**Background**

We build small automation machines and servo drives, and sell the motors for them through our web shop, also as single spares. We need an AC servo motor with a built-in encoder for robot wrists, grippers, dispensers and short slides. Customers bolt it to their own machine and plug it into our drive. Many returns come from shafts dented or rusted in the parcel.

**Goals**

- 100 W: 0.32 N m at 3,000 rpm without pause, 0.96 N m for short peaks, 5,000 rpm at most.
- The angle within one turn is known at switch-on, in at least 65,000 steps.
- The shaft bears 78 N across it, 15 mm before the mounting face, and 39 N along it.
- The shaft arrives clean and undamaged.
- A middle-priced product; 20,000 a year.

**Constraints**

- Machine side: 40 mm square flange, 30 h7 spigot, two M4 screws on a 46 mm circle. Shaft 8 h6, reaching 25 mm before the face, with a 3 x 3 x 16 key and an M3 thread in its end.
- The M4 screws go in from the motor's side, with a straight key.
- At most 110 mm long behind the face and 60 mm high over the lead outlets, leads and their bend reliefs excluded. At most 0.6 kg with leads.
- Drive: 200 V three-phase, 0.9 A continuous and 2.7 A peak; 5 V and an RS-485 pair for the encoder. The drive provides overload protection and the stop circuit.
- Leads of at least 250 mm, ending in a 2 x 2 plug of 4.2 mm pitch for power and a nine-way D-sub for the encoder.
- Air of 0 to 40 °C in use, -20 °C in transport. Ratings apply on an aluminium plate of 250 x 250 x 6 mm.
- IP65, except at the plugs.

The designer's answer:

**What 0.32 N m asks of a 40 mm square**

At 3,000 rpm, 0.32 N m x 314 rad/s is 100 W. The peak is harder: 0.96 N m from 2.7 A. A smaller motor with a 3:1 reducer would have to run at 15,000 rpm for the top speed, and would bring gear play to a wrist. I put the rotor directly on the output shaft.

The side load sets the bearings. With their centres 4.8 and 66.5 mm behind the face, the front one carries 78 x 81.5 / 61.7 = 103 N and the rear one 25 N. Bending in the 8 mm shaft at the front bearing is 78 x 19.8 / 50.3 = 31 MPa. Even tripled for notches, it stays far below the 250 MPa or so that C45 steel bears in endless turning.

**Getting enough copper round twelve small teeth**

I choose twelve slots and ten poles. Eight poles would cut the winding factor from 0.933 to 0.866, and would cog 24 times a turn instead of 60, more strongly.

A one-piece core must be wound through its slot mouths, from a bore of only 19.2 mm. A 1.5 mm lane for the needle would take 0.75 mm from each coil side, which is 2.0 mm thick at its widest. So the core is split: a toothed star, joined by thin bridges at the bore, takes finished bobbins from outside, and a yoke ring closes it. Each is a stack of 110 stamped sheets of 0.35 mm silicon steel, 38.5 mm long.

Each bobbin holds 80 turns of 0.25 mm wire, and four in series make a phase of 320 turns. With about 0.9 T in the gap, 3 x 0.9 A x 320 x 0.933 x 0.9 T x 0.0185 m x 0.038 m / 1.41 gives 0.36 N m. At 2.7 A some saturation leaves an estimated 0.99 N m. A 35 mm core would drop that to 0.90, so the length stays. At 5,000 rpm the winding generates about 121 V between phases, which leaves room under 200 V.

**Keeping the magnets on**

Ten neodymium magnets are glued to flats on a laminated rotor yoke. At 5,000 rpm each pulls outward with 0.0025 kg x 524² x 0.008 m = 5.5 N. A wound glass-fibre sleeve, 0.15 mm thick, holds them if the glue fails, at 55 / 6.28 / 6.4 = 1.4 MPa, and leaves an air gap of 0.35 mm. Two turned brass rings close the ends and give metal for balancing.

**A body that lets a hex key past**

The M4 heads sit behind the flange, so two corners of the body must be open along its length. A die-cast housing with 1° of draft would lose 1.1 mm per side over 63.8 mm, and the wall at these scoops is only 1.25 mm. An extrusion in 6063 has the scoops in its section for nothing. It is then bored, milled and painted.

The two remaining corners hold two M3 x 70 screws, which clamp both end shields to the housing. At 1 kN each, friction at some 20 mm radius holds 0.15 x 2,000 N x 0.02 m = 6 N m, against a peak of 0.96.

The shields need ribs, pockets and posts, so they are die-cast in A380, and their fits, faces, holes and threads are machined. The yoke is shrunk 0.02 mm tight into the housing, over retaining compound. Filled epoxy then joins the coils to the wall, carries heat and covers the live joints. It also rises into the lead window and keys the stator against turning.

**One fixed bearing, one that floats**

The encoder sits at the rear, so the shaft is fixed there and grows forward as it warms. The rear bearing (6 x 15 x 5) rests on a shoulder in its shield, and a 1 mm spring-steel plate clamps it. A push on the shaft goes to the shoulder. A pull goes through the plate to two M2 screws, at 20 N each at most.

The front bearing (8 x 19 x 6) slides in its seat against a wave washer of 25 N. Its 19 mm outside passes the 19.2 mm stator bore, so the rotor goes in complete from behind.

**65,000 steps from a 26 mm disc**

A magnet on the shaft's end gives one sine wave a turn, which must be divided by 65,000. A glass disc with 256 lines needs only 256 steps from each line, and its code track gives the absolute angle. I take the disc, with a reflective sensor on the board above it, so nothing needs to reach round the disc. The gap is 1.8 mm, within the sensor's 1.25 to 2.25.

The disc is centred to 0.003 mm under a camera and glued to a turned aluminium hub. The hub's play on the shaft can add 0.005 mm. At the sensor's 9.4 mm radius the sum is 0.85 mrad, about nine steps, and the sensor trims it out electrically. The moulded encoder base centres on the rear shield by crush ribs, and two pegs place the board.

**Two leads out of a sealed body**

Power and signals leave separately. The phase wires pass a rubber grommet to three pins on a ring-shaped board behind the coils, which also joins the coils in star. The earth core ends on a tag, screwed to the housing over a serrated washer, whose teeth bite into the metal. The encoder lead plugs into its board through a window in the rear cap.

Each lead has a TPU bush moulded onto its jacket. The bush wedges in a slot that is open at the cover's rim, so the cover goes down over a finished lead. The power bush has a tail that turns its lead up, away from flange and shaft. Covers, cap, bobbins and encoder base are moulded in glass-filled, flame-retardant PBT, which 20,000 motors a year justify.

O-rings of 1 mm cord are squeezed 22% at both shields. Flat NBR gaskets go from 1.5 to 1.2 mm under cap and covers. An FKM lip seal runs on the shaft, whose track must be hardened and ground; that isn't in the model yet.

**Assembly and service**

The bobbins go on the star, the warmed yoke over them, and the board onto their pins. The stator drops into the hot housing. The power lead is soldered from the open rear end, its cover is closed, and resin is cast round a mandrel. The rotor follows with the rear shield, then the front shield and case screws, then the encoder, cap and signal lead. Then the encoder's zero is stored. The key, a soft LDPE cap over the shaft and the leads' plugs follow.

The encoder lead can be replaced by opening its cover. Refitting the hub means a new calibration.

**Check against the brief**

- Rated torque: 0.36 N m by estimate at 0.9 A; to be tested. It needs 0.8 A, with some 30 W of loss, and should leave the winding near 100 °C on the stated plate in 40 °C air. Without such a plate the motor must be derated.
- Peak torque: 0.99 N m by estimate, a margin of only 3%; to be tested. If friction takes that, the core must grow.
- Speed: the voltage allows 5,000 rpm; balance and heating are to be tested.
- Shaft loads: met for the shaft's strength, at 93 MPa with notches. Bearing life is to be tested, with 103 N across the front bearing, and 25 N across and up to 64 N along the rear one.
- Angle at switch-on: met by the code track. 65,000 steps: to be tested.
- Flange, spigot, shaft, key and plugs: met, at 40 mm with a 46 mm circle, 29.99 mm, 7.995 x 25 mm with M3, 3 x 3 x 16 mm, 2 x 2 and nine-way. M4 access: not shown. A 7 mm head has about 0.2 mm round it once the housing is painted, but the housing can turn further in its 3.4 mm screw holes; a jig must line it up.
- Length: met, 100 mm. Height: met, 54 mm. Mass: met by estimate, 0.50 kg.
- Leads: met, 325 mm for the encoder and over 340 mm for power. The encoder's has cores for 5 V and one RS-485 pair, as asked.
- IP65: to be tested. The power cover's two screw holes break into the bore, and only thread locker seals them; if they leak, sealing washers must go under the heads.
- Shaft protection: to be tested in drops. The cap's end stands 4.7 mm clear of the shaft. Rust stays open: the cap doesn't seal, and an oil film must be added to the assembly.
- Transport at -20 °C: to be tested. The shrink fit loads the thin wall to an estimated 160 MPa there. 6063-T6 is only sure to bear 170, before the fit's tolerance, so a stronger alloy or a lighter fit must be worked out.
- Price: not costed; to be done before release.

Two trade-offs remain. The power lead is soldered and buried in resin, so a torn one costs the stator. The case screws' heads lie under the mounting face, so the body can't be opened on the machine.

design.py (build123d, millimetres) builds the pieces and their assembly, and ends with product, the parts list, where each made piece names the folder of its shop programs. Its other words: bodies: what moves as one, the first standing still; joins: how the copies of a body hold; joints: a tree, each at 0 in the pose drawn; after: joints that move first; loose: taken away before the rest moves; flexible: thin and springy; cables: drawn only; order: each copy with the way it comes from, and how far; show: about six seconds of the product at work; stands: false if it is held, hung or bolted down; mounted: what a wall, door or bench holds; along: threaded on before the wire is fixed; part_of: the larger machine; in_place: wound, tied or threaded where it sits; yearly: how many are made in a year; spec: the ratings, loads, sizes and flows of such a product; drives: what moves each axis; tools: tool points with their payload; harnesses: wires and cables with their ends, holds and runs, cut to length. Part 1 of 2:

FILE: design.py
"""AC servo motor with optical encoder: 40 mm frame, 100 W, 200 V, 0.32 N m at 3,000 rpm.

Pieces on the motor's axis are built with z along it, from the mounting face rearward, and y upward.
"""

import math

from build123d import *


# Frame
FRAME = 40
HALF = FRAME / 2
CORNER_R = 3.7
LENGTH = 100
MOUNT_PCD = 46  # 40 mm servo flange: two M4 on a 46 circle
MOUNT_HOLE = 4.5
MOUNT_ANGLE = 45
RELIEF_R = 3.75  # clears an ISO 4762 M4 head
RELIEF_FLARE = 53
RELIEF_EDGE_R = 0.6
CASE_AT = 16
CASE_POINTS = [(-CASE_AT, CASE_AT), (CASE_AT, -CASE_AT)]
CASE_SCREW = 3
CASE_SCREW_L, CASE_THREAD_L, CASE_SHANK_D = 70, 12, 2.7
CASE_HEAD_D, CASE_HEAD_H, CASE_CROWN_R = 5.6, 2.4, 1.2
CROSS_L, CROSS_W, CROSS_DEPTH = 3.1, 0.7, 1.6  # the recess has straight walls
CASE_HOLE = 3.4
NOTCH_R = 3
LEAD_IN = 0.3
DRAFT = 1
LOW_DRAFT = 0.6
CAST_DRAFT = 2
CORE_DRAFT, CAST_FILLET = 5, 0.6
PILOT_PLAY = 0.03
SEAL_CORD, SEAL_DEPTH, SEAL_GROOVE, SEAL_LAND = 1, 0.78, 1.3, 0.8
GASKET_FREE, GASKET = 1.5, 1.2

# Bearings: bore, outside, width and the inner ring's shoulder
FRONT_BEARING = (8, 19, 6, 11.5)
REAR_BEARING = (6, 15, 5, 8.9)
FRONT_BEARING_Z = 1.8
REAR_BEARING_Z = 64
REAR_BEARING_END = REAR_BEARING_Z + REAR_BEARING[2]
SEAT_PLAY = 0.01
WAVE_OD, WAVE_ID, WAVE_T, WAVE_FREE, WAVE_HIGH = 18.6, 15.3, 0.25, 1.8, 1
WAVE_WORKING = WAVE_HIGH + 0.25  # both bearings come under their nominal width, and give up their end play

# Front shield
FLANGE_T = 5
NOTCH_DEPTH = 3
SPIGOT_D = 29.99  # 30 h7
SPIGOT_H = 2.5
RUNOUT_R, RUNOUT_W, RUNOUT_DEPTH = 16.1, 2, 0.2
FRONT_PILOT_END = 8
FRONT_HUB_END = 7.2
FRONT_HUB_D = 23.6
FRONT_POCKET_D = 29.4
FRONT_RING_ID = 30.6
FRONT_POCKET_Z = 3
FRONT_SHAFT_HOLE = 8.5
LIP_SEAL_D, LIP_SEAL_W, LIP_SEAL_Z = 12, 3, -1.7  # sealing ring G 8 x 12 x 3
EDGE_BREAK = 0.3
RIB_W = 2.4

# Housing
SEAM_Z, SEAM_GAP = 69, 0.2
HOUSING_END = SEAM_Z - SEAM_GAP
HOUSING_LIP, INSET_EDGE_R, MOUTH_D = 0.9, 3.2, 36.8  # the lip reaches over the rear shield and the cap's gasket
FRONT_BORE = 35
STATOR_BORE = 36
WINDOW_W, WINDOW_L, WINDOW_R = 13, 4.2, 1.8
GROMMET_DEPTH, GROMMET_LIP, GROMMET_SQUEEZE = 1.6, 1, 0.1
EARTH_AT = (6.7, 43)
EARTH_SCREW_L = 4  # with both washers pressed flat, its tip stays 0.4 off the yoke
EARTH_WASHER_D, EARTH_WASHER_T, EARTH_SPRING_D, EARTH_SPRING_T = 5.5, 0.4, 5.1, 0.6
EARTH_TAG_TURN, EARTH_TAG_T, EARTH_TAG_EYE = 175, 0.5, 8.75

# Rear shield
RIM_END = SEAM_Z - GASKET
RIM_Z, RIM_INSET = RIM_END - 2.5, HOUSING_LIP + 0.25
REAR_PILOT_START = RIM_Z - 3
REAR_FACE_Z = REAR_BEARING_Z + 0.2  # the bearing stands proud, so the retainer springs over it
REAR_RING_ID = 31.6
REAR_HUB_D = 20
REAR_POCKET_D = 28.6
REAR_POCKET_Z = 66.3
REAR_RIB_W = 5
PAD_D, PAD_END = 30, 71
REAR_SHAFT_HOLE = 12
POST_D, POST_END = 5.4, 80
SMALL_SCREW, SMALL_HOLE, SMALL_SCREW_L = 2, 2.4, 5
RETAINER_AT, RETAINER_ANGLE = 12, 45
RETAINER_T, RETAINER_D, RETAINER_EAR_R = 1, 19, 3.2
BASE_SCREW_AT, BASE_SCREW_ANGLE = 12, 135

# Stator: 12 slots, a toothed star inside a yoke ring
SLOTS = 12
SHEET_T = 0.35
SHEETS = 110
CORE_L = SHEETS * SHEET_T
CORE_Z = 11.9
CORE_END = CORE_Z + CORE_L
CORE_MID = CORE_Z + CORE_L / 2
YOKE_D = STATOR_BORE + 0.02  # 95 MPa in the scoops' wall, 160 at -20 C; retaining compound and the resin hold it when hot
GAP_D = 19.2
TOOTH_W, TOOTH_PRESS, FLANK_PLAY = 2.8, 0.01, 0.15  # only the tips are tight: 170 MPa in the bridges
TOOTH_ROOT, YOKE_FLAT, TOOTH_TIP = 10.3, 16, 16.5
BRIDGE_R, BRIDGE_W = GAP_D / 2 + SHEET_T, 1.6
SHEET_CORNER_R = 0.2
SLOT_SLOPE = math.tan(math.pi / SLOTS)
BOBBIN_WALL, BOBBIN_PLAY, STACK_PLAY, OVERHANG = 0.8, 0.1, 0.2, 3.5
BOBBIN_OUT = YOKE_FLAT - BOBBIN_PLAY
BOBBIN_L, TUNNEL_L = CORE_L + 2 * OVERHANG, CORE_L + 2 * STACK_PLAY
BOBBIN_Z = CORE_MID - STACK_PLAY  # star and yoke both stop on the bobbins' rear ends, and so lie flush
BARREL_W, BARREL_L, BARREL_R = TOOTH_W + 2 * BOBBIN_PLAY, TUNNEL_L + 2 * BOBBIN_WALL, 0.7
NOSE_TIP_W, NOSE_RAMP = 1.4, 2.4
TERMINAL_W, TERMINAL_OUT, WIRE_SLOT = 6, 17.1, 1.2
PIN_D, PIN_L, PIN_DEPTH = 0.6, 5.5, 2.3
BARB_H, BARB_W, BARB_FROM, BARB_TO = 0.05, 0.12, 0.6, 1.6
PIN_POINTS = [(16, -1.9), (16, 1.9)]  # for the start and the finish of the wire
WRAP_TURNS, STANDOFF_W, STANDOFF_H = 3, 2, 1
COIL_IN, COIL_OUT = TOOTH_ROOT + BOBBIN_WALL, BOBBIN_OUT - BOBBIN_WALL
LINER_T, LINER_W = 0.13, 6
CUFF_H = (LINER_W - (COIL_OUT - COIL_IN)) / 2
COIL_GAP = 0.14
COPPER_D, WIRE_D, LAYER_PITCH = 0.25, 0.28, 0.245
COIL_TURNS = [13, 12, 13, 12, 12, 9, 6, 3]  # in each nested layer; 13 take 3.64 of the 3.74 between the liner's cuffs
COIL_OHMS = 2.6
WINDING = {"U": [(2, -1), (1, 1), (8, 1), (7, -1)], "V": [(3, -1), (4, 1), (9, 1), (10, -1)], "W": [(5, 1), (6, -1), (11, -1), (0, 1)]}  # tooth and sense, from the lead to the star point
SEPARATOR_T, SEPARATOR_IN, SEPARATOR_W = 0.125, 10.6, 5.6
RING_BOARD_Z = BOBBIN_Z + BOBBIN_L / 2 + STANDOFF_H
RING_BOARD_D, RING_BOARD_ID, RING_BOARD_T = 35, 20.2, 1
LEAD_PIN_D, LEAD_PIN_H, LEAD_PIN_FOOT, LEAD_COLLAR_D, LEAD_COLLAR_T = 1, 2.4, 1.6, 1.5, 0.3
LEAD_POINTS = [(side * 4.1, 11.6) for side in (1, 0, -1)]  # U, V, W: each wire rises between two bobbin pins
LEAD_WIRE_D, LEAD_Z = 1.32, RING_BOARD_Z + RING_BOARD_T + 1
RESIN_END = 59.5

# Rotor: 10 poles
POLES = 10
ROTOR_D = 18.5
SLEEVE_WALL = 0.15
MAGNET_GLUE = 0.05
MAGNET_R = ROTOR_D / 2 - SLEEVE_WALL - MAGNET_GLUE
ROTOR_FLAT = 6.9
MAGNET_W, MAGNET_L = 4.4, CORE_L - 0.5  # they still go in if the stack is a sheet short
ROTOR_BORE = 9
BALANCE_T = 2

# Shaft
SHAFT_D = 7.995  # 8 h6
SHAFT_OUT = 25
JOURNAL_OVER = 0.005  # k5
COLLAR_D = 11
COLLAR_Z = FRONT_BEARING_Z + FRONT_BEARING[2]
ROTOR_SEAT_D = ROTOR_BORE + 0.03
ROTOR_SEAT_Z, ROTOR_SEAT_END = CORE_Z - BALANCE_T, CORE_END + BALANCE_T + 1
NECK_D = 8.5
SHAFT_END = 76
END_THREAD, END_THREAD_L, END_DRILL_L = 3, 8, 10
KEY_W, KEY_L, KEY_DEPTH, KEY_Z = 3, 16, 1.8, -15
KEYWAY_W = KEY_W - 0.02  # P9
KEY_FLOOR = SHAFT_D / 2 - KEY_DEPTH
KEY_ANGLE = 150

# Shipping cap
GUARD_GAP = 0.3
GUARD_L = 27.8
GUARD_BRIM_D, GUARD_BRIM_T = 18, 1.6
GUARD_D, GUARD_WALL = 10.4, 0.85
GUARD_RIB_D, GUARD_RIB_L = 1.2, 17
GUARD_RIDGE_W, GUARD_RIDGE_TOP = 5.5, 8.4
GUARD_BLEND_R, GUARD_DIMPLE_D, GUARD_DIMPLE_DEPTH = 1.2, 2, 0.2

# Encoder
BASE_W, BASE_H, BASE_DIAGONAL, BASE_CORNER_R = 34.4, 32.8, 33, 4
BASE_ID, BASE_WALL = 10, 1.5
BASE_SKIRT_Z, BASE_FLOOR = SEAM_Z + 0.5, PAD_END + BASE_WALL
BOARD_Z, BOARD_INSET, BOARD_T = 83, 0.1, 1.6
BOARD_SCREW_AT, BOARD_SCREW_ANGLE, BOARD_SCREW_L, BOARD_HOLE, BOARD_PILOT, BOARD_POST_D = 15.8, 20, 6, 2.2, 1.7, 4.4
SKIRT_PLAY, CRUSH_RIBS, CRUSH_RIB_D = 0.4, 6, 1.2
PEG_D, PEG_HOLE, PEG_AT, PEG_ANGLES, PEG_POST_D = 1.5, 1.6, 15.4, (245, 340), 2.6
DRIVER_HOLE = 6.5
# The reflective sensor has its own emitter, and is the type for a 26 mm disc of 256 lines.
# It reads across a gap of 1.25 to 2.25, and 0.4 off its place; ribs and pegs keep it within 0.3.
SENSOR_AT, SENSOR_H, SENSOR_GAP = 9.4, 0.9, 1.8
DISC_D, DISC_ID, DISC_T, DISC_PLAY = 26, 11.6, 1, 0.1
DISC_Z = BOARD_Z - SENSOR_H - SENSOR_GAP - DISC_T
HUB_D, HUB_FLANGE_D, HUB_FLANGE_T, HUB_END = 8.6, 15, 1.2, 81.7
HUB_BORE, HUB_BORE_END, HUB_SEAT_Z, HUB_HEAD_D, HUB_SCREW_L = 5, 76.5, 79, 6, 8
TAIL_D, TAIL_Z = HUB_BORE - 0.01, REAR_BEARING_END - 0.2

# Encoder cap
CAP_Z = SEAM_Z
CAP_WALL = 2.2
CAP_NOTCH_Z, CAP_SCREW_L = 95, 20
CAP_CORNER_R = 4.4
CAP_SOCKET_D = POST_D + 0.3
CAP_GASKET_ID = 32.5
PLINTH_AT, PLINTH_W, PLINTH_L = (0, 90.2), 24.6, 19.4
PLINTH_FOOT, PLINTH_TOP = 12.5, 21.5
FIELD_W, FIELD_Z, FIELD_DEPTH, FIELD_R = 21.4, CAP_Z + 1.6, 0.6, 0.6  # the sunk field before the plinth
FIELD_RIM_W, FIELD_RIM_H = 1.1, 0.6
CAP_WINDOW_AT, CAP_WINDOW_W, CAP_WINDOW_L = (-1, 88), 9.6, 7.6
INSERT_D, INSERT_L, INSERT_HOLE, INSERT_HOLE_L, INSERT_FLOOR, INSERT_PAD_W = 3.5, 3, 3.2, 4, 0.8, 5.4

# Outlet covers, each built upright on its gasket
COVER_TOP = 54
COVER_WALL = 1.5
COVER_EDGE_R = 0.5
POWER_WELL_Z, SIGNAL_WELL_Z, WELL_WALL = 51, 50.7, 1.1
COVER_SCREW, COVER_HOLE, COVER_BOSS_R, COVER_COLLAR_D = 2.5, 2.7, 3, 4.6
POWER_Y, POWER_BASE = 49, FRAME + GASKET
POWER_W, POWER_FRONT, POWER_BACK, POWER_CORNER_R, POWER_WELL_R = 22, -13.5, 11.5, 1, 3.3
POWER_SCREWS, POWER_SCREW_L = [(-7.9, 0), (7.9, 0)], 14
POWER_CABLE, POWER_NOSE_D, POWER_NOSE_L, POWER_ANCHOR_W = 6.5, 11.6, 2, 11.6
SIGNAL_Y, SIGNAL_BASE = 88.4, HALF + PLINTH_TOP + GASKET
SIGNAL_LEFT, SIGNAL_RIGHT, SIGNAL_FRONT, SIGNAL_BACK = -12, 11, -6.4, 11.2
SIGNAL_BEVEL, SIGNAL_CORNER_R, SIGNAL_WELL_R, SIGNAL_WELL_FLARE = (3.5, 1.4), 2, 2.8, 20
SIGNAL_SCREWS, SIGNAL_SCREW_L = [(-8.9, -3.3), (7, 8.1)], 12
SIGNAL_CABLE, SIGNAL_NOSE_D, SIGNAL_NOSE_L, SIGNAL_ANCHOR_W = 5.5, 8.6, 1, 9
OUTLET_Z = 47.2
BUSH_LIP = 0.8
BUSH_WALL, BUSH_SEAT, BUSH_TAPER, SQUEEZE = 0.9, 2.5, 3, 0.15
ANCHOR_AT, ANCHOR_T, ANCHOR_TOP = BUSH_SEAT + 0.2, 2, COVER_TOP - COVER_WALL - OUTLET_Z - 0.2
# The power bush's tail turns its lead up, away from the flange and the shaft
ELBOW_R, ELBOW_ANGLE, ELBOW_LEAN, ELBOW_WALL, ELBOW_CUFF = 24, 80, 10, 0.6, 3
GRIP_AT, POWER_STRIP_AT, SIGNAL_STRIP_AT = 2, 16, 13.5

POWER_PLUG_W, POWER_PLUG_BODY, POWER_PLUG_L, POWER_PITCH = 9.6, 11, 20, 4.2  # Mini-Fit 2 x 2
POWER_PLUG_R, POWER_PLUG_TAPER = 2, 0.4
POWER_PLUG_TURN, POWER_PLUG_RISE, POWER_PLUG_ROLL = 5, 4, -28
POWER_PLUG_AT = (97, 134.5, 5.4)
SHRINK_L, SHRINK_WALL, SHRINK_TURN, STRIPPED_L = 73, 0.6, 10.5, 24
SHRINK_BORES = [(-1, 7.4), (9, 4.8), (STRIPPED_L - 4, POWER_CABLE)]  # behind the plug, and diameter
HOOD_W, HOOD_T, HOOD_L = 31, 13.5, 38  # D-sub, shell size E
HOOD_NECK_D, HOOD_NECK_L = 8.4, 5
HOOD_ROWS = [(HOOD_NECK_L, HOOD_T, 10.5, 2.5), (24.5, HOOD_T, 18, 2.5), (27.5, HOOD_T, HOOD_W, 2.5), (HOOD_L, HOOD_T, HOOD_W, 2.5)]  # along it, thick, wide, corner radius
HOOD_LUG_W, HOOD_LUG_L, HOOD_LUG_H, HOOD_LUG_AT = 11.5, 6, 3.6, 34.7
SIGNAL_PLUG_TURN, SIGNAL_PLUG_RISE, SIGNAL_PLUG_ROLL = 17, 20, -15
SIGNAL_PLUG_AT = (104.5, 93.5, 5.8)

MOTOR = Plane(origin=(0, 0, HALF), x_dir=(-1, 0, 0), z_dir=(0, 1, 0)).location
ROTOR = MOTOR * Rot(Z=KEY_ANGLE)
POWER_OUTLET = Plane(origin=(0, POWER_Y + POWER_FRONT, OUTLET_Z), x_dir=(-1, 0, 0), z_dir=(0, 1, 0)).location
SIGNAL_OUTLET = Plane(origin=(SIGNAL_RIGHT, SIGNAL_Y, OUTLET_Z), x_dir=(0, -1, 0), z_dir=(-1, 0, 0)).location
EARTH_TAG = Pos(*EARTH_AT, FRAME + EARTH_WASHER_T) * Rot(Z=EARTH_TAG_TURN)
POWER_PLUG = Pos(POWER_PLUG_AT) * Rot(Z=-POWER_PLUG_TURN) * Rot(X=POWER_PLUG_RISE) * Rot(Y=POWER_PLUG_ROLL)
POWER_SLEEVE = Pos(POWER_PLUG_AT) * Rot(Z=-SHRINK_TURN)
SIGNAL_PLUG = Pos(SIGNAL_PLUG_AT) * Rot(Z=-SIGNAL_PLUG_TURN) * Rot(X=SIGNAL_PLUG_RISE) * Rot(Y=SIGNAL_PLUG_ROLL)
ELBOW_CENTRE = Rot(Z=-ELBOW_LEAN) * Pos(Y=ELBOW_R)
ELBOW_AXIS = Axis.X.located(ELBOW_CENTRE)
ELBOW_MOUTH = POWER_OUTLET * ELBOW_CENTRE * Rot(X=ELBOW_ANGLE) * Pos(Y=-ELBOW_R)
UPRIGHT = (Align.CENTER, Align.CENTER, Align.MIN)
OUTWARD = (Align.MIN, Align.CENTER)


def level(z):
    return Plane.XY.offset(z)


def polar(radius, angle):
    return radius * math.cos(math.radians(angle)), radius * math.sin(math.radians(angle))


def opposite(radius, angle):
    return [polar(radius, angle), polar(radius, angle + 180)]


def half_section(*points):
    """A profile of (radius, z) points, to be revolved about z."""
    with BuildSketch(Plane.XZ) as profile:
        Polygon(*points, align=None)
    return profile.sketch


def circles(points, d, z):
    with BuildSketch(level(z)) as pattern:
        with Locations(*points):
            Circle(d / 2)
    return pattern.sketch


def oblong(plane, centre, width, length, radius):
    with BuildSketch(plane) as shape:
        with Locations(centre):
            RectangleRounded(width, length, radius)
    return shape.sketch


def annulus(outside, inside, z=0):
    with BuildSketch(level(z)) as ring:
        Circle(outside / 2)
        Circle(inside / 2, mode=Mode.SUBTRACT)
    return ring.sketch


def drafted(sketch, amount, angle):
    """An extrusion that narrows by the draft angle as it leaves its sketch."""
    solids = []
    for face in sketch.faces():
        way = face.normal_at() * math.copysign(1, amount)
        with BuildPart() as prism:
            extrude(face, amount)
            draft([f for f in prism.faces() if abs(f.normal_at().dot(way)) < 0.5], Plane(face.center(), z_dir=way), angle)
        solids += prism.solids()
    return solids


def frame_section(z=0, inset=0):
    """The body's outline: a square, scooped out behind both mounting holes. An inset one has rounder edges, for the end mill."""
    apex = MOUNT_PCD / 2 - (RELIEF_R + inset) / math.sin(math.radians(RELIEF_FLARE))
    run, rise = polar(HALF, RELIEF_FLARE)
    with BuildSketch() as scoop:
        Polygon((apex, 0), (apex + run, -rise), (apex + run, rise), align=None)
        fillet(scoop.vertices().sort_by(Axis.X)[0], RELIEF_R + inset)
    with BuildSketch(level(z)) as section:
        Rectangle(FRAME - 2 * inset, FRAME - 2 * inset)
        fillet([v for v in section.vertices() if v.X * v.Y < 0], CORNER_R - inset)
        with PolarLocations(0, 2, MOUNT_ANGLE):
            add(scoop.sketch, mode=Mode.SUBTRACT)
        edges = [v for v in section.vertices() if v.X * v.Y > 0 and math.isclose(max(abs(v.X), abs(v.Y)), HALF - inset)]
        fillet(edges, INSET_EDGE_R - inset if inset else RELIEF_EDGE_R)
    return section.sketch


def screw_corners(radius, z=0):
    """The two corners that hold the case screws, each rounded about its screw."""
    out = CASE_AT - radius + HALF / 2
    with BuildSketch(level(z)) as corners:
        with Locations((-out, out), (out, -out)):
            RectangleRounded(HALF, HALF, radius)
    return corners.sketch


def shield_pockets(outside, inside, rib, floor, mouth):
    """Four cored pockets between the diagonal ribs of a shield."""
    with BuildSketch(level(floor)) as pockets:
        Circle(outside / 2)
        Circle(inside / 2, mode=Mode.SUBTRACT)
        for turn in (45, 135):
            Rectangle(FRAME, rib, rotation=turn, mode=Mode.SUBTRACT)
        fillet(pockets.vertices(), 1.2)
    with BuildPart() as cores:
        add(drafted(pockets.sketch, mouth - floor, -CORE_DRAFT))
    return [core.fillet(CAST_FILLET, core.edges().filter_by_position(Axis.Z, floor - 0.01, floor + 0.01)) for core in cores.solids()]


def pilot_points(bore, root, tip):
    """A shield's pilot from root to tip, with its O-ring groove and lead-in."""
    way, r, floor = math.copysign(1, tip - root), (bore - PILOT_PLAY) / 2, bore / 2 - SEAL_DEPTH
    near, far = root + way * SEAL_LAND, root + way * (SEAL_LAND + SEAL_GROOVE)
    return [(r, root), (r, near), (floor, near), (floor, far), (r, far), (r, tip - way * LEAD_IN), (r - LEAD_IN, tip)]


def flange_plate(front):
    """The cast flange with its two screw notches, from its back to the face at front."""
    with BuildPart() as plate:
        add(drafted(oblong(level(FLANGE_T), (0, 0), FRAME, FRAME, CORNER_R), front - FLANGE_T, CAST_DRAFT))
        add(drafted(screw_corners(NOTCH_R, NOTCH_DEPTH), front - NOTCH_DEPTH, -CAST_DRAFT), mode=Mode.SUBTRACT)
    return plate.part


def front_pockets(mouth):
    return shield_pockets(FRONT_POCKET_D, FRONT_HUB_D, RIB_W, FRONT_POCKET_Z, mouth)


def make_front_shield():
    spigot, seal, seat, floor = SPIGOT_D / 2, LIP_SEAL_D / 2, (FRONT_BEARING[1] + SEAT_PLAY) / 2, FRONT_BEARING_Z - WAVE_HIGH
    with BuildPart() as shield:
        add(flange_plate(0))
        extrude(circles(opposite(MOUNT_PCD / 2, MOUNT_ANGLE), MOUNT_HOLE, 0), FLANGE_T, mode=Mode.SUBTRACT)
        chamfer(shield.faces().sort_by(Axis.Z)[0].edges(), EDGE_BREAK)
        revolve(half_section((0, -SPIGOT_H), (spigot - LEAD_IN, -SPIGOT_H), (spigot, LEAD_IN - SPIGOT_H), (spigot, 0), (0, 0)), Axis.Z)
        revolve(half_section((0, FLANGE_T), *pilot_points(FRONT_BORE, FLANGE_T, FRONT_PILOT_END), (FRONT_RING_ID / 2 + LEAD_IN, FRONT_PILOT_END),
                             (FRONT_RING_ID / 2, FRONT_HUB_END), (0, FRONT_HUB_END)), Axis.Z)
        add(front_pockets(FRONT_HUB_END), mode=Mode.SUBTRACT)
        revolve(half_section((0, -SPIGOT_H), (FRONT_SHAFT_HOLE / 2, -SPIGOT_H), (FRONT_SHAFT_HOLE / 2, LIP_SEAL_Z), (seal, LIP_SEAL_Z),
                             (seal, floor - LEAD_IN), (seal + LEAD_IN, floor), (seat, floor), (seat, FRONT_HUB_END - LEAD_IN),
                             (seat + LEAD_IN, FRONT_HUB_END), (0, FRONT_HUB_END)), Axis.Z, mode=Mode.SUBTRACT)
        extrude(annulus(2 * RUNOUT_R + RUNOUT_W, 2 * RUNOUT_R - RUNOUT_W), RUNOUT_DEPTH, mode=Mode.SUBTRACT)
        extrude(circles(CASE_POINTS, CASE_HOLE, 0), FLANGE_T, mode=Mode.SUBTRACT)
    return shield.part


def over_top(height):
    """A plane above the motor's axis, looking down, with the product's own x and y."""
    return Plane(origin=(0, height, 0), x_dir=(-1, 0, 0), z_dir=(0, 1, 0))


def make_housing():
    front, rear = FRONT_BORE / 2, STATOR_BORE / 2
    with BuildPart() as housing:
        extrude(frame_section(FLANGE_T), HOUSING_END - FLANGE_T)
        extrude(circles(CASE_POINTS, CASE_HOLE, FLANGE_T), HOUSING_END - FLANGE_T, mode=Mode.SUBTRACT)
        revolve(half_section((0, FLANGE_T), (front + LEAD_IN, FLANGE_T), (front, FLANGE_T + 2 * LEAD_IN), (front, CORE_Z), (rear, CORE_Z),
                             (rear, RIM_Z - 2 * LEAD_IN), (MOUTH_D / 2, RIM_Z), (MOUTH_D / 2, HOUSING_END), (0, HOUSING_END)), Axis.Z, mode=Mode.SUBTRACT)
        extrude(frame_section(RIM_Z, HOUSING_LIP), HOUSING_END - RIM_Z, mode=Mode.SUBTRACT)
        with BuildSketch(over_top(HALF)):
            with Locations((0, LEAD_Z)):
                RectangleRounded(WINDOW_W, WINDOW_L, WINDOW_R)
            with Locations(*[(x, POWER_Y + y) for x, y in POWER_SCREWS], EARTH_AT):
                Circle(COVER_SCREW / 2)
        extrude(amount=-HALF / 2, mode=Mode.SUBTRACT)
        chamfer(housing.faces().sort_by(Axis.Y)[-1].inner_wires().sort_by(SortBy.LENGTH)[-1].edges(), LEAD_IN)
    return housing.part


def make_lead_grommet():
    """It lines the housing's window, keeps the three phase wires off the metal, and dams the resin."""
    width, length, radius = WINDOW_W + 2 * GROMMET_SQUEEZE, WINDOW_L + 2 * GROMMET_SQUEEZE, WINDOW_R + GROMMET_SQUEEZE
    with BuildPart() as grommet:
        extrude(oblong(Plane.XY, (0, 0), width, length, radius), -GROMMET_DEPTH)
        extrude(oblong(Plane.XY, (0, -GROMMET_LIP / 2), width + 2 * GROMMET_LIP, length + GROMMET_LIP, radius), GROMMET_LIP)
        with Locations(*[(x, 0) for x, _ in LEAD_POINTS]):
            Hole(LEAD_WIRE_D / 2)
    return grommet.part


def rear_rim():
    """The cast rim of the rear shield with the two posts that take the case and cap screws."""
    with BuildPart() as rim:
        add(drafted(frame_section(RIM_Z, RIM_INSET), RIM_END - RIM_Z, CAST_DRAFT))
        add(drafted(circles(CASE_POINTS, POST_D, RIM_END), POST_END - RIM_END, DRAFT))
    return rim.part


def rear_pockets(mouth):
    return shield_pockets(REAR_POCKET_D, REAR_HUB_D, REAR_RIB_W, REAR_POCKET_Z, mouth)


def make_rear_shield():
    seat, pad = (REAR_BEARING[1] + SEAT_PLAY) / 2, PAD_D / 2
    with BuildPart() as shield:
        add(rear_rim())
        revolve(half_section((0, RIM_Z), *pilot_points(STATOR_BORE, RIM_Z, REAR_PILOT_START), (REAR_RING_ID / 2 + LEAD_IN, REAR_PILOT_START),
                             (REAR_RING_ID / 2, REAR_FACE_Z), (0, REAR_FACE_Z)), Axis.Z)
        revolve(half_section((0, RIM_END), (pad, RIM_END), (pad, PAD_END - LEAD_IN), (pad - LEAD_IN, PAD_END), (0, PAD_END)), Axis.Z)
        add(rear_pockets(REAR_FACE_Z), mode=Mode.SUBTRACT)
        revolve(half_section((0, REAR_FACE_Z), (seat + LEAD_IN, REAR_FACE_Z), (seat, REAR_FACE_Z + LEAD_IN), (seat, REAR_BEARING_END),
                             (REAR_SHAFT_HOLE / 2, REAR_BEARING_END), (REAR_SHAFT_HOLE / 2, PAD_END), (0, PAD_END)), Axis.Z, mode=Mode.SUBTRACT)
        extrude(circles(CASE_POINTS, CASE_SCREW, RIM_Z), POST_END - RIM_Z, mode=Mode.SUBTRACT)
        tapped = opposite(RETAINER_AT, RETAINER_ANGLE) + opposite(BASE_SCREW_AT, BASE_SCREW_ANGLE)
        extrude(circles(tapped, SMALL_SCREW, REAR_BEARING_Z), PAD_END - REAR_BEARING_Z, mode=Mode.SUBTRACT)
    return shield.part


def make_bearing_retainer():
    lean = math.degrees(math.acos((RETAINER_D / 2 - RETAINER_EAR_R) / RETAINER_AT))
    (x0, y0), (x1, y1) = polar(RETAINER_D / 2, lean), polar(RETAINER_EAR_R, lean)
    with BuildPart() as retainer:
        with BuildSketch():
            Circle(RETAINER_D / 2)
            with PolarLocations(0, 2):
                Polygon((x0, -y0), (RETAINER_AT + x1, -y1), (RETAINER_AT + x1, y1), (x0, y0), align=None)
            with PolarLocations(RETAINER_AT, 2):
                Circle(RETAINER_EAR_R)
                Circle(SMALL_HOLE / 2, mode=Mode.SUBTRACT)
            Circle(REAR_SHAFT_HOLE / 2, mode=Mode.SUBTRACT)
        extrude(amount=RETAINER_T)
    return retainer.part


def star_corners():
    """The outline of the toothed star, as (x, y, corner radius)."""
    half_slot = 180 / SLOTS
    mouth = (TOOTH_ROOT - BRIDGE_W / 2 * math.sin(math.radians(half_slot))) / math.cos(math.radians(half_slot))
    tooth = [(TOOTH_ROOT, -TOOTH_W / 2, 0), (TOOTH_TIP, -TOOTH_W / 2, SHEET_CORNER_R), (TOOTH_TIP, TOOTH_W / 2, SHEET_CORNER_R), (TOOTH_ROOT, TOOTH_W / 2, 0)]
    bridge = [(x, y, SHEET_CORNER_R) for x, y in ((mouth, -BRIDGE_W / 2), (BRIDGE_R, -BRIDGE_W / 2), (BRIDGE_R, BRIDGE_W / 2), (mouth, BRIDGE_W / 2))]
    return [corner for k in range(2 * SLOTS) for corner in turned(bridge if k % 2 else tooth, k * half_slot)]


def yoke_corners():
    """The inside of the yoke ring: a flat for each bobbin, with a notch for its tooth."""
    floor, flank = TOOTH_TIP - TOOTH_PRESS / 2, TOOTH_W / 2 + FLANK_PLAY
    side = [(YOKE_FLAT, -flank), (floor, -flank), (floor, flank), (YOKE_FLAT, flank), (YOKE_FLAT, YOKE_FLAT * SLOT_SLOPE)]
    return [corner for k in range(SLOTS) for corner in turned([(x, y, SHEET_CORNER_R) for x, y in side], k * 360 / SLOTS)]


def rotor_corners():
    return [(*polar(ROTOR_FLAT / math.cos(math.pi / POLES), (k + 0.5) * 360 / POLES), 1) for k in range(POLES)]


def turned(corners, angle):
    cos, sin = polar(1, angle)
    return [(x * cos - y * sin, x * sin + y * cos, *rest) for x, y, *rest in corners]


def rounded_outline(corners):
    with BuildSketch() as outline:
        Polygon(*[corner[:2] for corner in corners], align=None)
        soft = [corner[:2] for corner in corners if corner[2]]
        fillet([v for v in outline.vertices() if any(math.dist((v.X, v.Y), p) < 1e-6 for p in soft)], max(corner[2] for corner in corners))
    return outline.sketch


def make_tooth_lamination():
    with BuildPart() as sheet:
        extrude(rounded_outline(star_corners()), SHEET_T)
        Hole(GAP_D / 2)
    return sheet.part


def make_yoke_lamination():
    with BuildPart() as sheet:
        Cylinder(YOKE_D / 2, SHEET_T, align=UPRIGHT)
        extrude(rounded_outline(yoke_corners()), SHEET_T, mode=Mode.SUBTRACT)
    return sheet.part


def make_rotor_lamination():
    with BuildPart() as sheet:
        extrude(rounded_outline(rotor_corners()), SHEET_T)
        Hole(ROTOR_BORE / 2)
    return sheet.part


def slot_room(x):
    """From a tooth's middle to the phase separator, at x along the tooth."""
    return x * SLOT_SLOPE - COIL_GAP


def round_barrel(x, out):
    """The outline that runs round a bobbin's barrel at the distance out."""
    with BuildSketch(Plane.YZ.offset(x)) as outline:
        RectangleRounded(BARREL_W + 2 * out, BARREL_L + 2 * out, BARREL_R + out)
    return outline.sketch


def bobbin_tunnel():
    with BuildSketch(Plane.YZ.offset(BOBBIN_OUT)) as mouth:
        Rectangle(BARREL_W + 0.02, TUNNEL_L)
    return drafted(mouth.sketch, TOOTH_ROOT - BOBBIN_OUT, -LOW_DRAFT)


def wire_slot():
    """Both ends of the wire pass the outer flange here, on their way to the pins."""
    with BuildSketch(level(BARREL_L / 2)) as floor:
        with Locations((COIL_OUT, 0)):
            Rectangle(TERMINAL_OUT - COIL_OUT, WIRE_SLOT, align=OUTWARD)
    return drafted(floor.sketch, (BOBBIN_L - BARREL_L) / 2, -DRAFT)


def pin_holes():
    with BuildPart() as holes:
        extrude(circles(PIN_POINTS, PIN_D, BOBBIN_L / 2), -PIN_DEPTH)
    return holes.solids()


def bobbin_blank():
    end = BOBBIN_L / 2
    with BuildPart() as blank:
        extrude(round_barrel(COIL_IN, 0), COIL_OUT - COIL_IN)
        for x in (TOOTH_ROOT, COIL_OUT):
            extrude(oblong(Plane.YZ.offset(x), (0, 0), 2 * slot_room(x), BOBBIN_L, 1.5), BOBBIN_WALL)
        # at the rear, the terminal block and a stand-off for the connection board
        with Locations(((COIL_OUT + TERMINAL_OUT) / 2, 0, TUNNEL_L / 2)):
            Box(TERMINAL_OUT - COIL_OUT, TERMINAL_W, end - TUNNEL_L / 2, align=UPRIGHT)
        add(wire_slot(), mode=Mode.SUBTRACT)
        with Locations((TOOTH_ROOT + BOBBIN_WALL / 2, 0, end)):
            Box(BOBBIN_WALL, STANDOFF_W, STANDOFF_H, align=UPRIGHT)
        # at the front, a ramped nose centres and clocks the yoke, and leads its notch onto the tooth
        side = [(NOSE_TIP_W / 2, -end), (BARREL_W / 2, NOSE_RAMP - end), (BARREL_W / 2, -TUNNEL_L / 2)]
        with BuildSketch(Plane.YZ.offset(BOBBIN_OUT)):
            Polygon(*side, *[(-y, z) for y, z in side[::-1]], align=None)
        extrude(amount=TOOTH_TIP - BOBBIN_OUT)
        with BuildSketch(Plane.XZ):
            Polygon((BOBBIN_OUT - LEAD_IN, -end), (TOOTH_TIP, -end), (TOOTH_TIP, NOSE_RAMP - end), align=None)
        extrude(amount=TERMINAL_W, both=True, mode=Mode.SUBTRACT)
    return blank.part


def make_bobbin():
    """Two flanges on two end blocks; the long sides are open, and only the thin liner takes room from the copper there."""
    with BuildPart() as bobbin:
        add(bobbin_blank())
        add(bobbin_tunnel(), mode=Mode.SUBTRACT)
        add(pin_holes(), mode=Mode.SUBTRACT)
    return bobbin.part


def make_bobbin_pin():
    """Four swaged barbs bite into the bobbin; the shank is of the hole's size, and doesn't split it."""
    with BuildPart() as pin:
        revolve(half_section((0, 0), (PIN_D / 4, 0), (PIN_D / 2, LEAD_IN), (PIN_D / 2, PIN_L - PIN_D), (PIN_D / 6, PIN_L), (0, PIN_L)), Axis.Z)
        foot, tip = PIN_D / 2 - BARB_H, PIN_D / 2 + BARB_H
        for plane in (Plane.XZ, Plane.YZ):
            with BuildSketch(plane):
                Polygon((-foot, BARB_FROM), (foot, BARB_FROM), (tip, BARB_TO), (-tip, BARB_TO), align=None)
            extrude(amount=BARB_W / 2, both=True)
    return pin.part


def liner_spool():
    """The liner with the barrel inside it: its feathered edges turn up both flanges as cuffs."""
    with BuildPart() as spool:
        extrude(round_barrel(COIL_IN, LINER_T), COIL_OUT - COIL_IN)
        extrude(round_barrel(COIL_IN, CUFF_H), LINER_T)
        extrude(round_barrel(COIL_OUT, CUFF_H), -LINER_T)
        with Locations((COIL_OUT - LINER_T / 2, 0, BARREL_L / 2 + LINER_T)):
            Box(LINER_T, WIRE_SLOT, CUFF_H, align=UPRIGHT, mode=Mode.SUBTRACT)
    return spool.part


def make_slot_liner():
    with BuildPart() as liner:
        add(liner_spool())
        extrude(round_barrel(COIL_IN, 0), COIL_OUT - COIL_IN, mode=Mode.SUBTRACT)
    return liner.part


def coil_layers():
    """The room that the wire fills, with the bobbin's barrel and pins inside it."""
    with BuildPart() as layers:
        for layer in range(len(COIL_TURNS)):
            width = max(count + k % 2 / 2 for k, count in enumerate(COIL_TURNS) if k >= layer) * WIRE_D
            extrude(round_barrel(COIL_OUT - LINER_T, LINER_T + WIRE_D + layer * LAYER_PITCH), -width)
        # each end leaves by the wire slot, and is wrapped round its pin
        for (x, y), layer in zip(PIN_POINTS, (0, len(COIL_TURNS) - 1)):
            low, lane, w = BARREL_L / 2 + LINER_T + layer * LAYER_PITCH, math.copysign(WIRE_SLOT / 4, y), WIRE_D / 2
            with BuildSketch(Plane.XZ.offset(-lane)):
                Polygon((COIL_OUT - LINER_T, low), (x + w, low), (x + w, BOBBIN_L / 2), (x - w, BOBBIN_L / 2), (x - w, low + WIRE_D),
                        (COIL_OUT - LINER_T, low + WIRE_D), align=None)
            extrude(amount=w, both=True)
            with Locations((x, (lane + y) / 2, BOBBIN_L / 2)):
                Box(WIRE_D, abs(y - lane) + WIRE_D, WIRE_D, align=UPRIGHT)
        extrude(circles(PIN_POINTS, PIN_D + 2 * WIRE_D, BOBBIN_L / 2), WRAP_TURNS * WIRE_D)
    return layers.part


def make_coil():
    with BuildPart() as coil:
        add(coil_layers())  # the turns are drawn as one block
        extrude(round_barrel(COIL_IN, LINER_T), COIL_OUT - COIL_IN, mode=Mode.SUBTRACT)
        extrude(circles(PIN_POINTS, PIN_D, BOBBIN_L / 2), STANDOFF_H, mode=Mode.SUBTRACT)
    return coil.part


def make_phase_separator():
    with BuildPart() as strip:
        with BuildSketch():
            RectangleRounded(SEPARATOR_W, BOBBIN_L, 0.5)
        extrude(amount=SEPARATOR_T)
    return strip.part


PIN_HOLE, LEAD_HOLE = PIN_D + 0.3, LEAD_PIN_D + 0.1
BOARD_PIN_POINTS = [turned(PIN_POINTS, k * 360 / SLOTS) for k in range(SLOTS)]


def make_connection_board():
    with BuildPart() as board:
        extrude(annulus(RING_BOARD_D, RING_BOARD_ID), RING_BOARD_T)
        extrude(circles([p for pair in BOARD_PIN_POINTS for p in pair], PIN_HOLE, 0), RING_BOARD_T, mode=Mode.SUBTRACT)
        extrude(circles(LEAD_POINTS, LEAD_HOLE, 0), RING_BOARD_T, mode=Mode.SUBTRACT)
    return board.part


def make_lead_pin():
    with BuildPart() as pin:
        extrude(circles([(0, 0)], LEAD_PIN_D, -LEAD_PIN_FOOT), LEAD_PIN_FOOT + LEAD_PIN_H)
        chamfer(pin.edges().filter_by(GeomType.CIRCLE), 0.2)
        Cylinder(LEAD_COLLAR_D / 2, LEAD_COLLAR_T, align=UPRIGHT)
    return pin.part


def wound_bobbin():
    """What a wound bobbin takes from the resin, which also runs in between liner and tooth."""
    with BuildPart() as wound:
        add([bobbin_blank(), liner_spool(), coil_layers()])
        extrude(circles(PIN_POINTS, PIN_D, BOBBIN_L / 2), PIN_L - PIN_DEPTH)
        with Locations(((TOOTH_ROOT + BOBBIN_OUT) / 2, 0)):
            Box(BOBBIN_OUT - TOOTH_ROOT, BARREL_W, TUNNEL_L, mode=Mode.SUBTRACT)
    return wound.part


def make_encapsulation():
    """Cast in the housing round a mandrel: it fills the slots, joins both coil heads to the wall, and buries the board and every live joint."""
    bore, front, rear, start = GAP_D / 2, FRONT_BORE / 2, STATOR_BORE / 2, BOBBIN_Z - BOBBIN_L / 2
    wound = wound_bobbin()  # what soaks between the turns is left out
    with BuildPart() as resin:
        with BuildSketch(level(CORE_Z)):
            add(rounded_outline(yoke_corners()))
            add(rounded_outline(star_corners()), mode=Mode.SUBTRACT)
        extrude(amount=CORE_L)
        # it rises in the window to the grommet, and so keys the stator against turning
        extrude(oblong(over_top(HALF - GROMMET_DEPTH), (0, LEAD_Z), WINDOW_W, WINDOW_L, WINDOW_R), -WINDOW_L)
        revolve(half_section((bore, start), (front, start), (front, CORE_Z), (bore, CORE_Z)), Axis.Z)
        revolve(half_section((bore, CORE_END), (rear, CORE_END), (rear, RESIN_END), (bore + 0.6, RESIN_END), (bore, RESIN_END - 1)), Axis.Z)
        with Locations((0, 0, BOBBIN_Z)):
            with PolarLocations(0, SLOTS):
                add(wound, mode=Mode.SUBTRACT)
            with PolarLocations(SEPARATOR_IN + SEPARATOR_W / 2, SLOTS, 180 / SLOTS):
                Box(SEPARATOR_W, SEPARATOR_T, BOBBIN_L, mode=Mode.SUBTRACT)
        extrude(annulus(RING_BOARD_D, RING_BOARD_ID, RING_BOARD_Z), RING_BOARD_T, mode=Mode.SUBTRACT)
        extrude(circles(LEAD_POINTS, LEAD_COLLAR_D, RING_BOARD_Z + RING_BOARD_T - LEAD_PIN_FOOT), LEAD_PIN_FOOT + LEAD_PIN_H, mode=Mode.SUBTRACT)
        with BuildSketch(over_top(LEAD_POINTS[0][1])):
            with Locations(*[(x, LEAD_Z) for x, _ in LEAD_POINTS]):
                Circle(LEAD_WIRE_D / 2 + 0.05)
        extrude(amount=HALF, mode=Mode.SUBTRACT)
    return resin.part


def shaft_steps():
    """The shaft's diameters from its front end rearward, as (diameter, from, to)."""
    return [(SHAFT_D, -SHAFT_OUT, FRONT_BEARING_Z - WAVE_HIGH), (FRONT_BEARING[0] + JOURNAL_OVER, FRONT_BEARING_Z - WAVE_HIGH, COLLAR_Z),
            (COLLAR_D, COLLAR_Z, ROTOR_SEAT_Z), (ROTOR_SEAT_D, ROTOR_SEAT_Z, ROTOR_SEAT_END), (NECK_D, ROTOR_SEAT_END, REAR_BEARING_Z),
            (REAR_BEARING[0] + JOURNAL_OVER, REAR_BEARING_Z, TAIL_Z), (TAIL_D, TAIL_Z, SHAFT_END)]


def make_shaft():
    with BuildPart() as shaft:
        revolve(half_section((0, -SHAFT_OUT), *[(d / 2, z) for d, *ends in shaft_steps() for z in ends], (0, SHAFT_END)), Axis.Z)
        for z in (-SHAFT_OUT, ROTOR_SEAT_END, TAIL_Z, SHAFT_END):
            chamfer(shaft.edges().filter_by(GeomType.CIRCLE).filter_by_position(Axis.Z, z - 0.01, z + 0.01).sort_by(SortBy.RADIUS)[-1], 0.2)
        for end, way in ((-SHAFT_OUT, 1), (SHAFT_END, -1)):
            tap, drill = END_THREAD / 2, (END_THREAD - 0.5) / 2
            hole = [(0, 0), (tap, 0), (tap, END_THREAD_L), (drill, END_THREAD_L), (drill, END_DRILL_L), (0, END_DRILL_L + 0.75)]
            revolve(half_section(*[(r, end + way * depth) for r, depth in hole]), Axis.Z, mode=Mode.SUBTRACT)
        with BuildSketch(Plane.YZ.offset(KEY_FLOOR)):
            with Locations((0, KEY_Z)):
                SlotOverall(KEY_L, KEYWAY_W, rotation=90)
        extrude(amount=KEY_W, mode=Mode.SUBTRACT)
    return shaft.part


def make_key():
    with BuildPart() as key:
        with BuildSketch():
            SlotOverall(KEY_L, KEY_W)
        extrude(amount=KEY_W)
        chamfer(key.edges().filter_by(Axis.Z, reverse=True), 0.2)
    return key.part


def make_magnet():
    with BuildPart() as magnet:
        with BuildSketch():
            Circle(MAGNET_R)
            with Locations((ROTOR_FLAT + MAGNET_GLUE, 0)):
                Rectangle(MAGNET_R, MAGNET_W, align=OUTWARD, mode=Mode.INTERSECT)
        extrude(amount=MAGNET_L)
    return magnet.part


def make_magnet_sleeve():
    with BuildPart() as sleeve:
        extrude(annulus(ROTOR_D, ROTOR_D - 2 * SLEEVE_WALL), CORE_L + 2 * BALANCE_T)
    return sleeve.part


def make_balance_ring():
    with BuildPart() as ring:
        extrude(annulus(2 * MAGNET_R, ROTOR_BORE), BALANCE_T)
        chamfer(ring.edges().filter_by(GeomType.CIRCLE).group_by(Axis.Z)[-1], LEAD_IN)
    return ring.part


def make_shaft_cap():
    rim, root = GUARD_BRIM_D / 2, GUARD_D / 2 - 0.02
    with BuildPart() as cap:
        with BuildSketch(mode=Mode.PRIVATE) as outside:
            Circle(GUARD_D / 2)
            Rectangle(GUARD_RIDGE_TOP, GUARD_RIDGE_W, align=OUTWARD)
            fillet([v for v in outside.vertices() if v.X > 0], GUARD_WALL + 0.2)
        add(drafted(outside.sketch, GUARD_L, LOW_DRAFT))
        fillet(cap.edges().group_by(Axis.Z)[-1], 0.6)
        with BuildSketch(Plane.XZ) as brim:
            Polygon((0, 0), (rim, 0), (rim - 0.1, GUARD_BRIM_T), (root, GUARD_BRIM_T), (root - 0.1, 2 * GUARD_BRIM_T), (0, 2 * GUARD_BRIM_T), align=None)
            fillet(brim.vertices().sort_by_distance((root, GUARD_BRIM_T))[0], GUARD_BLEND_R)
            fillet(brim.vertices().sort_by_distance((rim, GUARD_BRIM_T))[0], 0.5)
        revolve(axis=Axis.Z)
        with Locations((0, 0, GUARD_L - GUARD_DIMPLE_DEPTH)):  # the gate breaks off in a dimple
            Cone(GUARD_DIMPLE_D / 2 - GUARD_DIMPLE_DEPTH, GUARD_DIMPLE_D / 2, GUARD_DIMPLE_DEPTH, align=UPRIGHT, mode=Mode.SUBTRACT)
        add(shaft_cap_room(), mode=Mode.SUBTRACT)
    return cap.part


def shaft_cap_room():
    """The cap's hollow, with three tapered ribs that give as they grip the end of the shaft."""
    with BuildPart() as room:
        with BuildSketch(mode=Mode.PRIVATE) as inside:
            Circle(GUARD_D / 2 - GUARD_WALL)
            Rectangle(GUARD_RIDGE_TOP - GUARD_WALL, GUARD_RIDGE_W - 2 * GUARD_WALL, align=OUTWARD)
            fillet([v for v in inside.vertices() if v.X > 0], 0.6)
        add(drafted(inside.sketch, GUARD_L - GUARD_WALL, LOW_DRAFT))
        ribs = circles([polar(GUARD_D / 2 - GUARD_WALL, angle) for angle in (60, 180, 300)], GUARD_RIB_D, GUARD_L - GUARD_WALL)
        add(drafted(ribs, -GUARD_RIB_L, DRAFT), mode=Mode.SUBTRACT)
    return room.part


PEG_POINTS = [polar(PEG_AT, angle) for angle in PEG_ANGLES]
BOARD_SCREW_POINTS = opposite(BOARD_SCREW_AT, BOARD_SCREW_ANGLE)


def encoder_section(z=0, inset=0):
    """An octagon that fills the cap; its corners hold the board's posts and pegs clear of the disc."""
    with BuildSketch(level(z)) as section:
        Rectangle(BASE_W - 2 * inset, BASE_H - 2 * inset)
        Rectangle(BASE_DIAGONAL - 2 * inset, BASE_DIAGONAL - 2 * inset, rotation=45, mode=Mode.INTERSECT)
        fillet(section.vertices(), BASE_CORNER_R - inset)
    return section.sketch

def make_encoder_base():
    mid_wall = encoder_section(inset=BASE_WALL / 2)
    ribs = [polar((PAD_D + CRUSH_RIB_D) / 2, k * 360 / CRUSH_RIBS) for k in range(CRUSH_RIBS)]
    with BuildPart() as base:
        add(drafted(encoder_section(BASE_SKIRT_Z), BOARD_Z - BASE_SKIRT_Z, LOW_DRAFT))
        add(drafted(encoder_section(BOARD_Z, BASE_WALL), BASE_FLOOR - BOARD_Z, LOW_DRAFT), mode=Mode.SUBTRACT)
        # crush ribs in the skirt centre it on the shield's pad without play
        add(drafted(circles([(0, 0)], PAD_D + SKIRT_PLAY, BASE_SKIRT_Z), PAD_END - BASE_SKIRT_Z, DRAFT), mode=Mode.SUBTRACT)
        add(drafted(circles(ribs, CRUSH_RIB_D + 0.06, PAD_END), BASE_SKIRT_Z - PAD_END, DRAFT))
        with BuildSketch(level(BASE_FLOOR), mode=Mode.PRIVATE) as bosses:
            with PolarLocations(BOARD_SCREW_AT + BOARD_POST_D / 2, 2, BOARD_SCREW_ANGLE):
                SlotCenterToCenter(BOARD_POST_D, BOARD_POST_D)
            for angle in PEG_ANGLES:
                with PolarLocations(PEG_AT + PEG_POST_D / 2, 1, angle):
                    SlotCenterToCenter(PEG_POST_D, PEG_POST_D)
            add(mid_wall, mode=Mode.INTERSECT)
        add(drafted(bosses.sketch, BOARD_Z - BASE_FLOOR, LOW_DRAFT))
        add(drafted(circles(BOARD_SCREW_POINTS, BOARD_PILOT, BOARD_Z), BASE_FLOOR + 2.5 - BOARD_Z, LOW_DRAFT), mode=Mode.SUBTRACT)
        # two pegs, one on each side of the sensor, locate the board and let it on one way only
        add(drafted(circles(PEG_POINTS, PEG_D, BOARD_Z), BOARD_T + LEAD_IN, LOW_DRAFT))
        chamfer(base.edges().group_by(Axis.Z)[-1], LEAD_IN)
        extrude(circles([(0, 0)], BASE_ID, PAD_END), BASE_WALL, mode=Mode.SUBTRACT)
        extrude(circles(opposite(BASE_SCREW_AT, BASE_SCREW_ANGLE), SMALL_HOLE, PAD_END), BASE_WALL, mode=Mode.SUBTRACT)
    return base.part


def make_encoder_hub():
    bore, pilot, under = HUB_BORE / 2, DISC_ID / 2 - DISC_PLAY, DISC_Z - HUB_FLANGE_T
    with BuildPart() as hub:
        revolve(half_section((bore + LEAD_IN, REAR_BEARING_END), (HUB_D / 2, REAR_BEARING_END), (HUB_D / 2, under), (HUB_FLANGE_D / 2, under), (HUB_FLANGE_D / 2, DISC_Z), (pilot, DISC_Z),
                             (pilot, HUB_END - LEAD_IN), (pilot - LEAD_IN, HUB_END), (HUB_HEAD_D / 2, HUB_END), (HUB_HEAD_D / 2, HUB_SEAT_Z),
                             (CASE_HOLE / 2, HUB_SEAT_Z), (CASE_HOLE / 2, HUB_BORE_END), (bore, HUB_BORE_END), (bore, REAR_BEARING_END + LEAD_IN)), Axis.Z)
    return hub.part


def make_code_disc():
    with BuildPart() as disc:
        extrude(annulus(DISC_D, DISC_ID), DISC_T)
    return disc.part


def make_encoder_board():
    with BuildPart() as board:
        extrude(encoder_section(inset=BOARD_INSET), BOARD_T)
        extrude(circles(BOARD_SCREW_POINTS, BOARD_HOLE, 0), BOARD_T, mode=Mode.SUBTRACT)
        extrude(circles(PEG_POINTS, PEG_HOLE, 0), BOARD_T, mode=Mode.SUBTRACT)
        Hole(DRIVER_HOLE / 2)  # the hub screw is reached through it
    return board.part


def cap_mouth():
    outline, corners = frame_section(inset=CAP_WALL), screw_corners(CAP_CORNER_R)
    with BuildSketch(level(CAP_Z)) as mouth:
        add(outline)
        add(corners, mode=Mode.SUBTRACT)
        fillet([v for v in mouth.vertices() if v.X * v.Y < 0 and math.isclose(max(abs(v.X), abs(v.Y)), HALF - CAP_WALL, abs_tol=1e-4)], 0.8)
    return mouth.sketch


def encoder_cap_skin():
    with BuildPart() as skin:
        add(drafted(frame_section(CAP_Z), LENGTH - CAP_Z, LOW_DRAFT))
        floor, middle, length = over_top(HALF - FIELD_DEPTH), (0, (FIELD_Z + PLINTH_AT[1]) / 2), PLINTH_AT[1] - FIELD_Z
        rim = oblong(floor, middle, FIELD_W + 2 * FIELD_RIM_W, length + 2 * FIELD_RIM_W, FIELD_R + FIELD_RIM_W / 2)
        add(drafted(rim, FIELD_DEPTH + FIELD_RIM_H, DRAFT))
        add(drafted(oblong(floor, middle, FIELD_W, length, FIELD_R), FIELD_DEPTH + FIELD_RIM_H, -DRAFT), mode=Mode.SUBTRACT)
        add(drafted(oblong(over_top(PLINTH_FOOT), PLINTH_AT, PLINTH_W, PLINTH_L, 1), PLINTH_TOP - PLINTH_FOOT, DRAFT))
        add(drafted(screw_corners(NOTCH_R, CAP_NOTCH_Z), LENGTH - CAP_NOTCH_Z, -DRAFT), mode=Mode.SUBTRACT)
    return skin.part


def encoder_cap_room():
    with BuildPart() as room:
        add(drafted(cap_mouth(), LENGTH - CAP_WALL - CAP_Z, LOW_DRAFT))
        fillet(room.edges().group_by(Axis.Z)[-1], CAP_WALL / 4)
        for x, y in SIGNAL_SCREWS:  # a pad under each insert keeps its hole blind
            start = SIGNAL_Y + y - INSERT_PAD_W / 2
            pad = oblong(level(start), (-x, PLINTH_TOP - INSERT_HOLE_L - INSERT_FLOOR + INSERT_PAD_W / 2), INSERT_PAD_W, INSERT_PAD_W, 0.5)
            add(drafted(pad, LENGTH - start, -LOW_DRAFT), mode=Mode.SUBTRACT)
        add(drafted(circles(CASE_POINTS, CAP_SOCKET_D, CAP_Z), POST_END - CAP_Z, DRAFT))
        add(drafted(circles(CASE_POINTS, CASE_HOLE + 0.2, POST_END), CAP_NOTCH_Z - POST_END, LOW_DRAFT))
    return room.part


def encoder_cap_ports():
    """The lead's window and the two holes for the inserts."""
    with BuildPart() as ports:
        add(drafted(oblong(over_top(PLINTH_TOP), CAP_WINDOW_AT, CAP_WINDOW_W, CAP_WINDOW_L, 0.8), HALF - CAP_WALL - PLINTH_TOP - 0.5, DRAFT))
        with BuildSketch(over_top(PLINTH_TOP)):
            with Locations((0, SIGNAL_Y)), Locations(*SIGNAL_SCREWS):
                Circle(INSERT_HOLE / 2)
        extrude(amount=-INSERT_HOLE_L)
    return ports.part


def make_encoder_cap():
    with BuildPart() as cap:
        add(encoder_cap_skin())
        add(encoder_cap_room(), mode=Mode.SUBTRACT)
        add(encoder_cap_ports(), mode=Mode.SUBTRACT)
    return cap.part


def make_cap_gasket():
    """It lies on the rear shield, within the housing's lip, and passes inside both posts, so the screws stay outside the seal."""
    with BuildPart() as gasket:
        extrude(frame_section(inset=HOUSING_LIP), GASKET_FREE)
        extrude(screw_corners(POST_D / 2), GASKET_FREE, mode=Mode.SUBTRACT)
        Hole(CAP_GASKET_ID / 2)
    return gasket.part


def power_plan():
    return oblong(Plane.XY, (0, (POWER_FRONT + POWER_BACK) / 2), POWER_W, POWER_BACK - POWER_FRONT, POWER_CORNER_R)


def power_wells(radius, z):
    """The two screw wells, each open to its side."""
    with BuildSketch(level(z)) as wells:
        with Locations(*[(x + math.copysign(POWER_W / 4, x), y) for x, y in POWER_SCREWS]):
            SlotCenterToCenter(POWER_W / 2, 2 * radius)
    return wells.sketch


def power_mouth():
    bosses = power_wells(COVER_BOSS_R, 0)
    with BuildSketch() as mouth:
        with Locations((0, POWER_FRONT + BUSH_SEAT)):
            Rectangle(POWER_W - 2 * COVER_WALL, POWER_BACK - POWER_FRONT - BUSH_SEAT - COVER_WALL, align=(Align.CENTER, Align.MIN))
        add(bosses, mode=Mode.SUBTRACT)
        fillet(mouth.vertices(), COVER_EDGE_R)
    return mouth.sketch


def signal_plan():
    along, across = SIGNAL_BEVEL
    corners = [(SIGNAL_LEFT, SIGNAL_FRONT), (SIGNAL_RIGHT - along, SIGNAL_FRONT), (SIGNAL_RIGHT, SIGNAL_FRONT + across), (SIGNAL_RIGHT, SIGNAL_BACK), (SIGNAL_LEFT, SIGNAL_BACK)]
    with BuildSketch() as plan:
        Polygon(*corners, align=None)
        fillet([v for v in plan.vertices() if math.dist((v.X, v.Y), corners[2]) > 1], SIGNAL_CORNER_R)
        fillet(plan.vertices().sort_by_distance(corners[2])[0], 0.8)
    return plan.sketch


def signal_wells(radius, z):
    """The two screw notches, in opposite corners; each flares toward the cover's long side."""
    far, corner = HALF / 2, (radius * math.tan(math.radians(45 - SIGNAL_WELL_FLARE / 2)), radius)
    with BuildSketch() as notch:
        Polygon(corner, (-far, radius), (-far, -far), (corner[0] + (radius + far) * math.tan(math.radians(SIGNAL_WELL_FLARE)), -far), align=None)
        fillet(notch.vertices().sort_by_distance(corner)[0], radius)
    with BuildSketch(level(z)) as wells:
        for screw, turn in zip(SIGNAL_SCREWS, (0, 180)):
            with Locations(screw):
                add(notch.sketch, rotation=turn)
    return wells.sketch


def signal_mouth():
    bosses = signal_wells(COVER_BOSS_R, 0)
    with BuildSketch() as mouth:
        with Locations((SIGNAL_LEFT + COVER_WALL, SIGNAL_FRONT + COVER_WALL)):
            Rectangle(SIGNAL_RIGHT - BUSH_SEAT - SIGNAL_LEFT - COVER_WALL, SIGNAL_BACK - SIGNAL_FRONT - 2 * COVER_WALL, align=Align.MIN)
        add(bosses, mode=Mode.SUBTRACT)
        fillet(mouth.vertices(), COVER_EDGE_R)
    return mouth.sketch


def cover_skin(plan, wells, well_r, well_z, base):
    with BuildPart() as skin:
        add(drafted(plan, COVER_TOP - base, DRAFT))
        add(drafted(wells(well_r, well_z - base), COVER_TOP - well_z, -DRAFT), mode=Mode.SUBTRACT)
        fillet(skin.edges().group_by(Axis.Z)[-1], COVER_EDGE_R)
    return skin.part


def cover_room(mouth, wells, well_r, well_z, screws, base):
    ceiling = COVER_TOP - COVER_WALL - base
    with BuildPart() as room:
        add(drafted(mouth, ceiling, DRAFT))
        add(drafted(wells(well_r + WELL_WALL, ceiling), well_z - COVER_TOP, DRAFT), mode=Mode.SUBTRACT)
        add(drafted(circles(screws, COVER_HOLE, well_z - base), base - GASKET - well_z, -LOW_DRAFT))
    return room.part


def cover_collars(screws):
    """They land on the motor and so set the gasket's squeeze."""
    return drafted(circles(screws, COVER_COLLAR_D, 0), -GASKET, DRAFT)
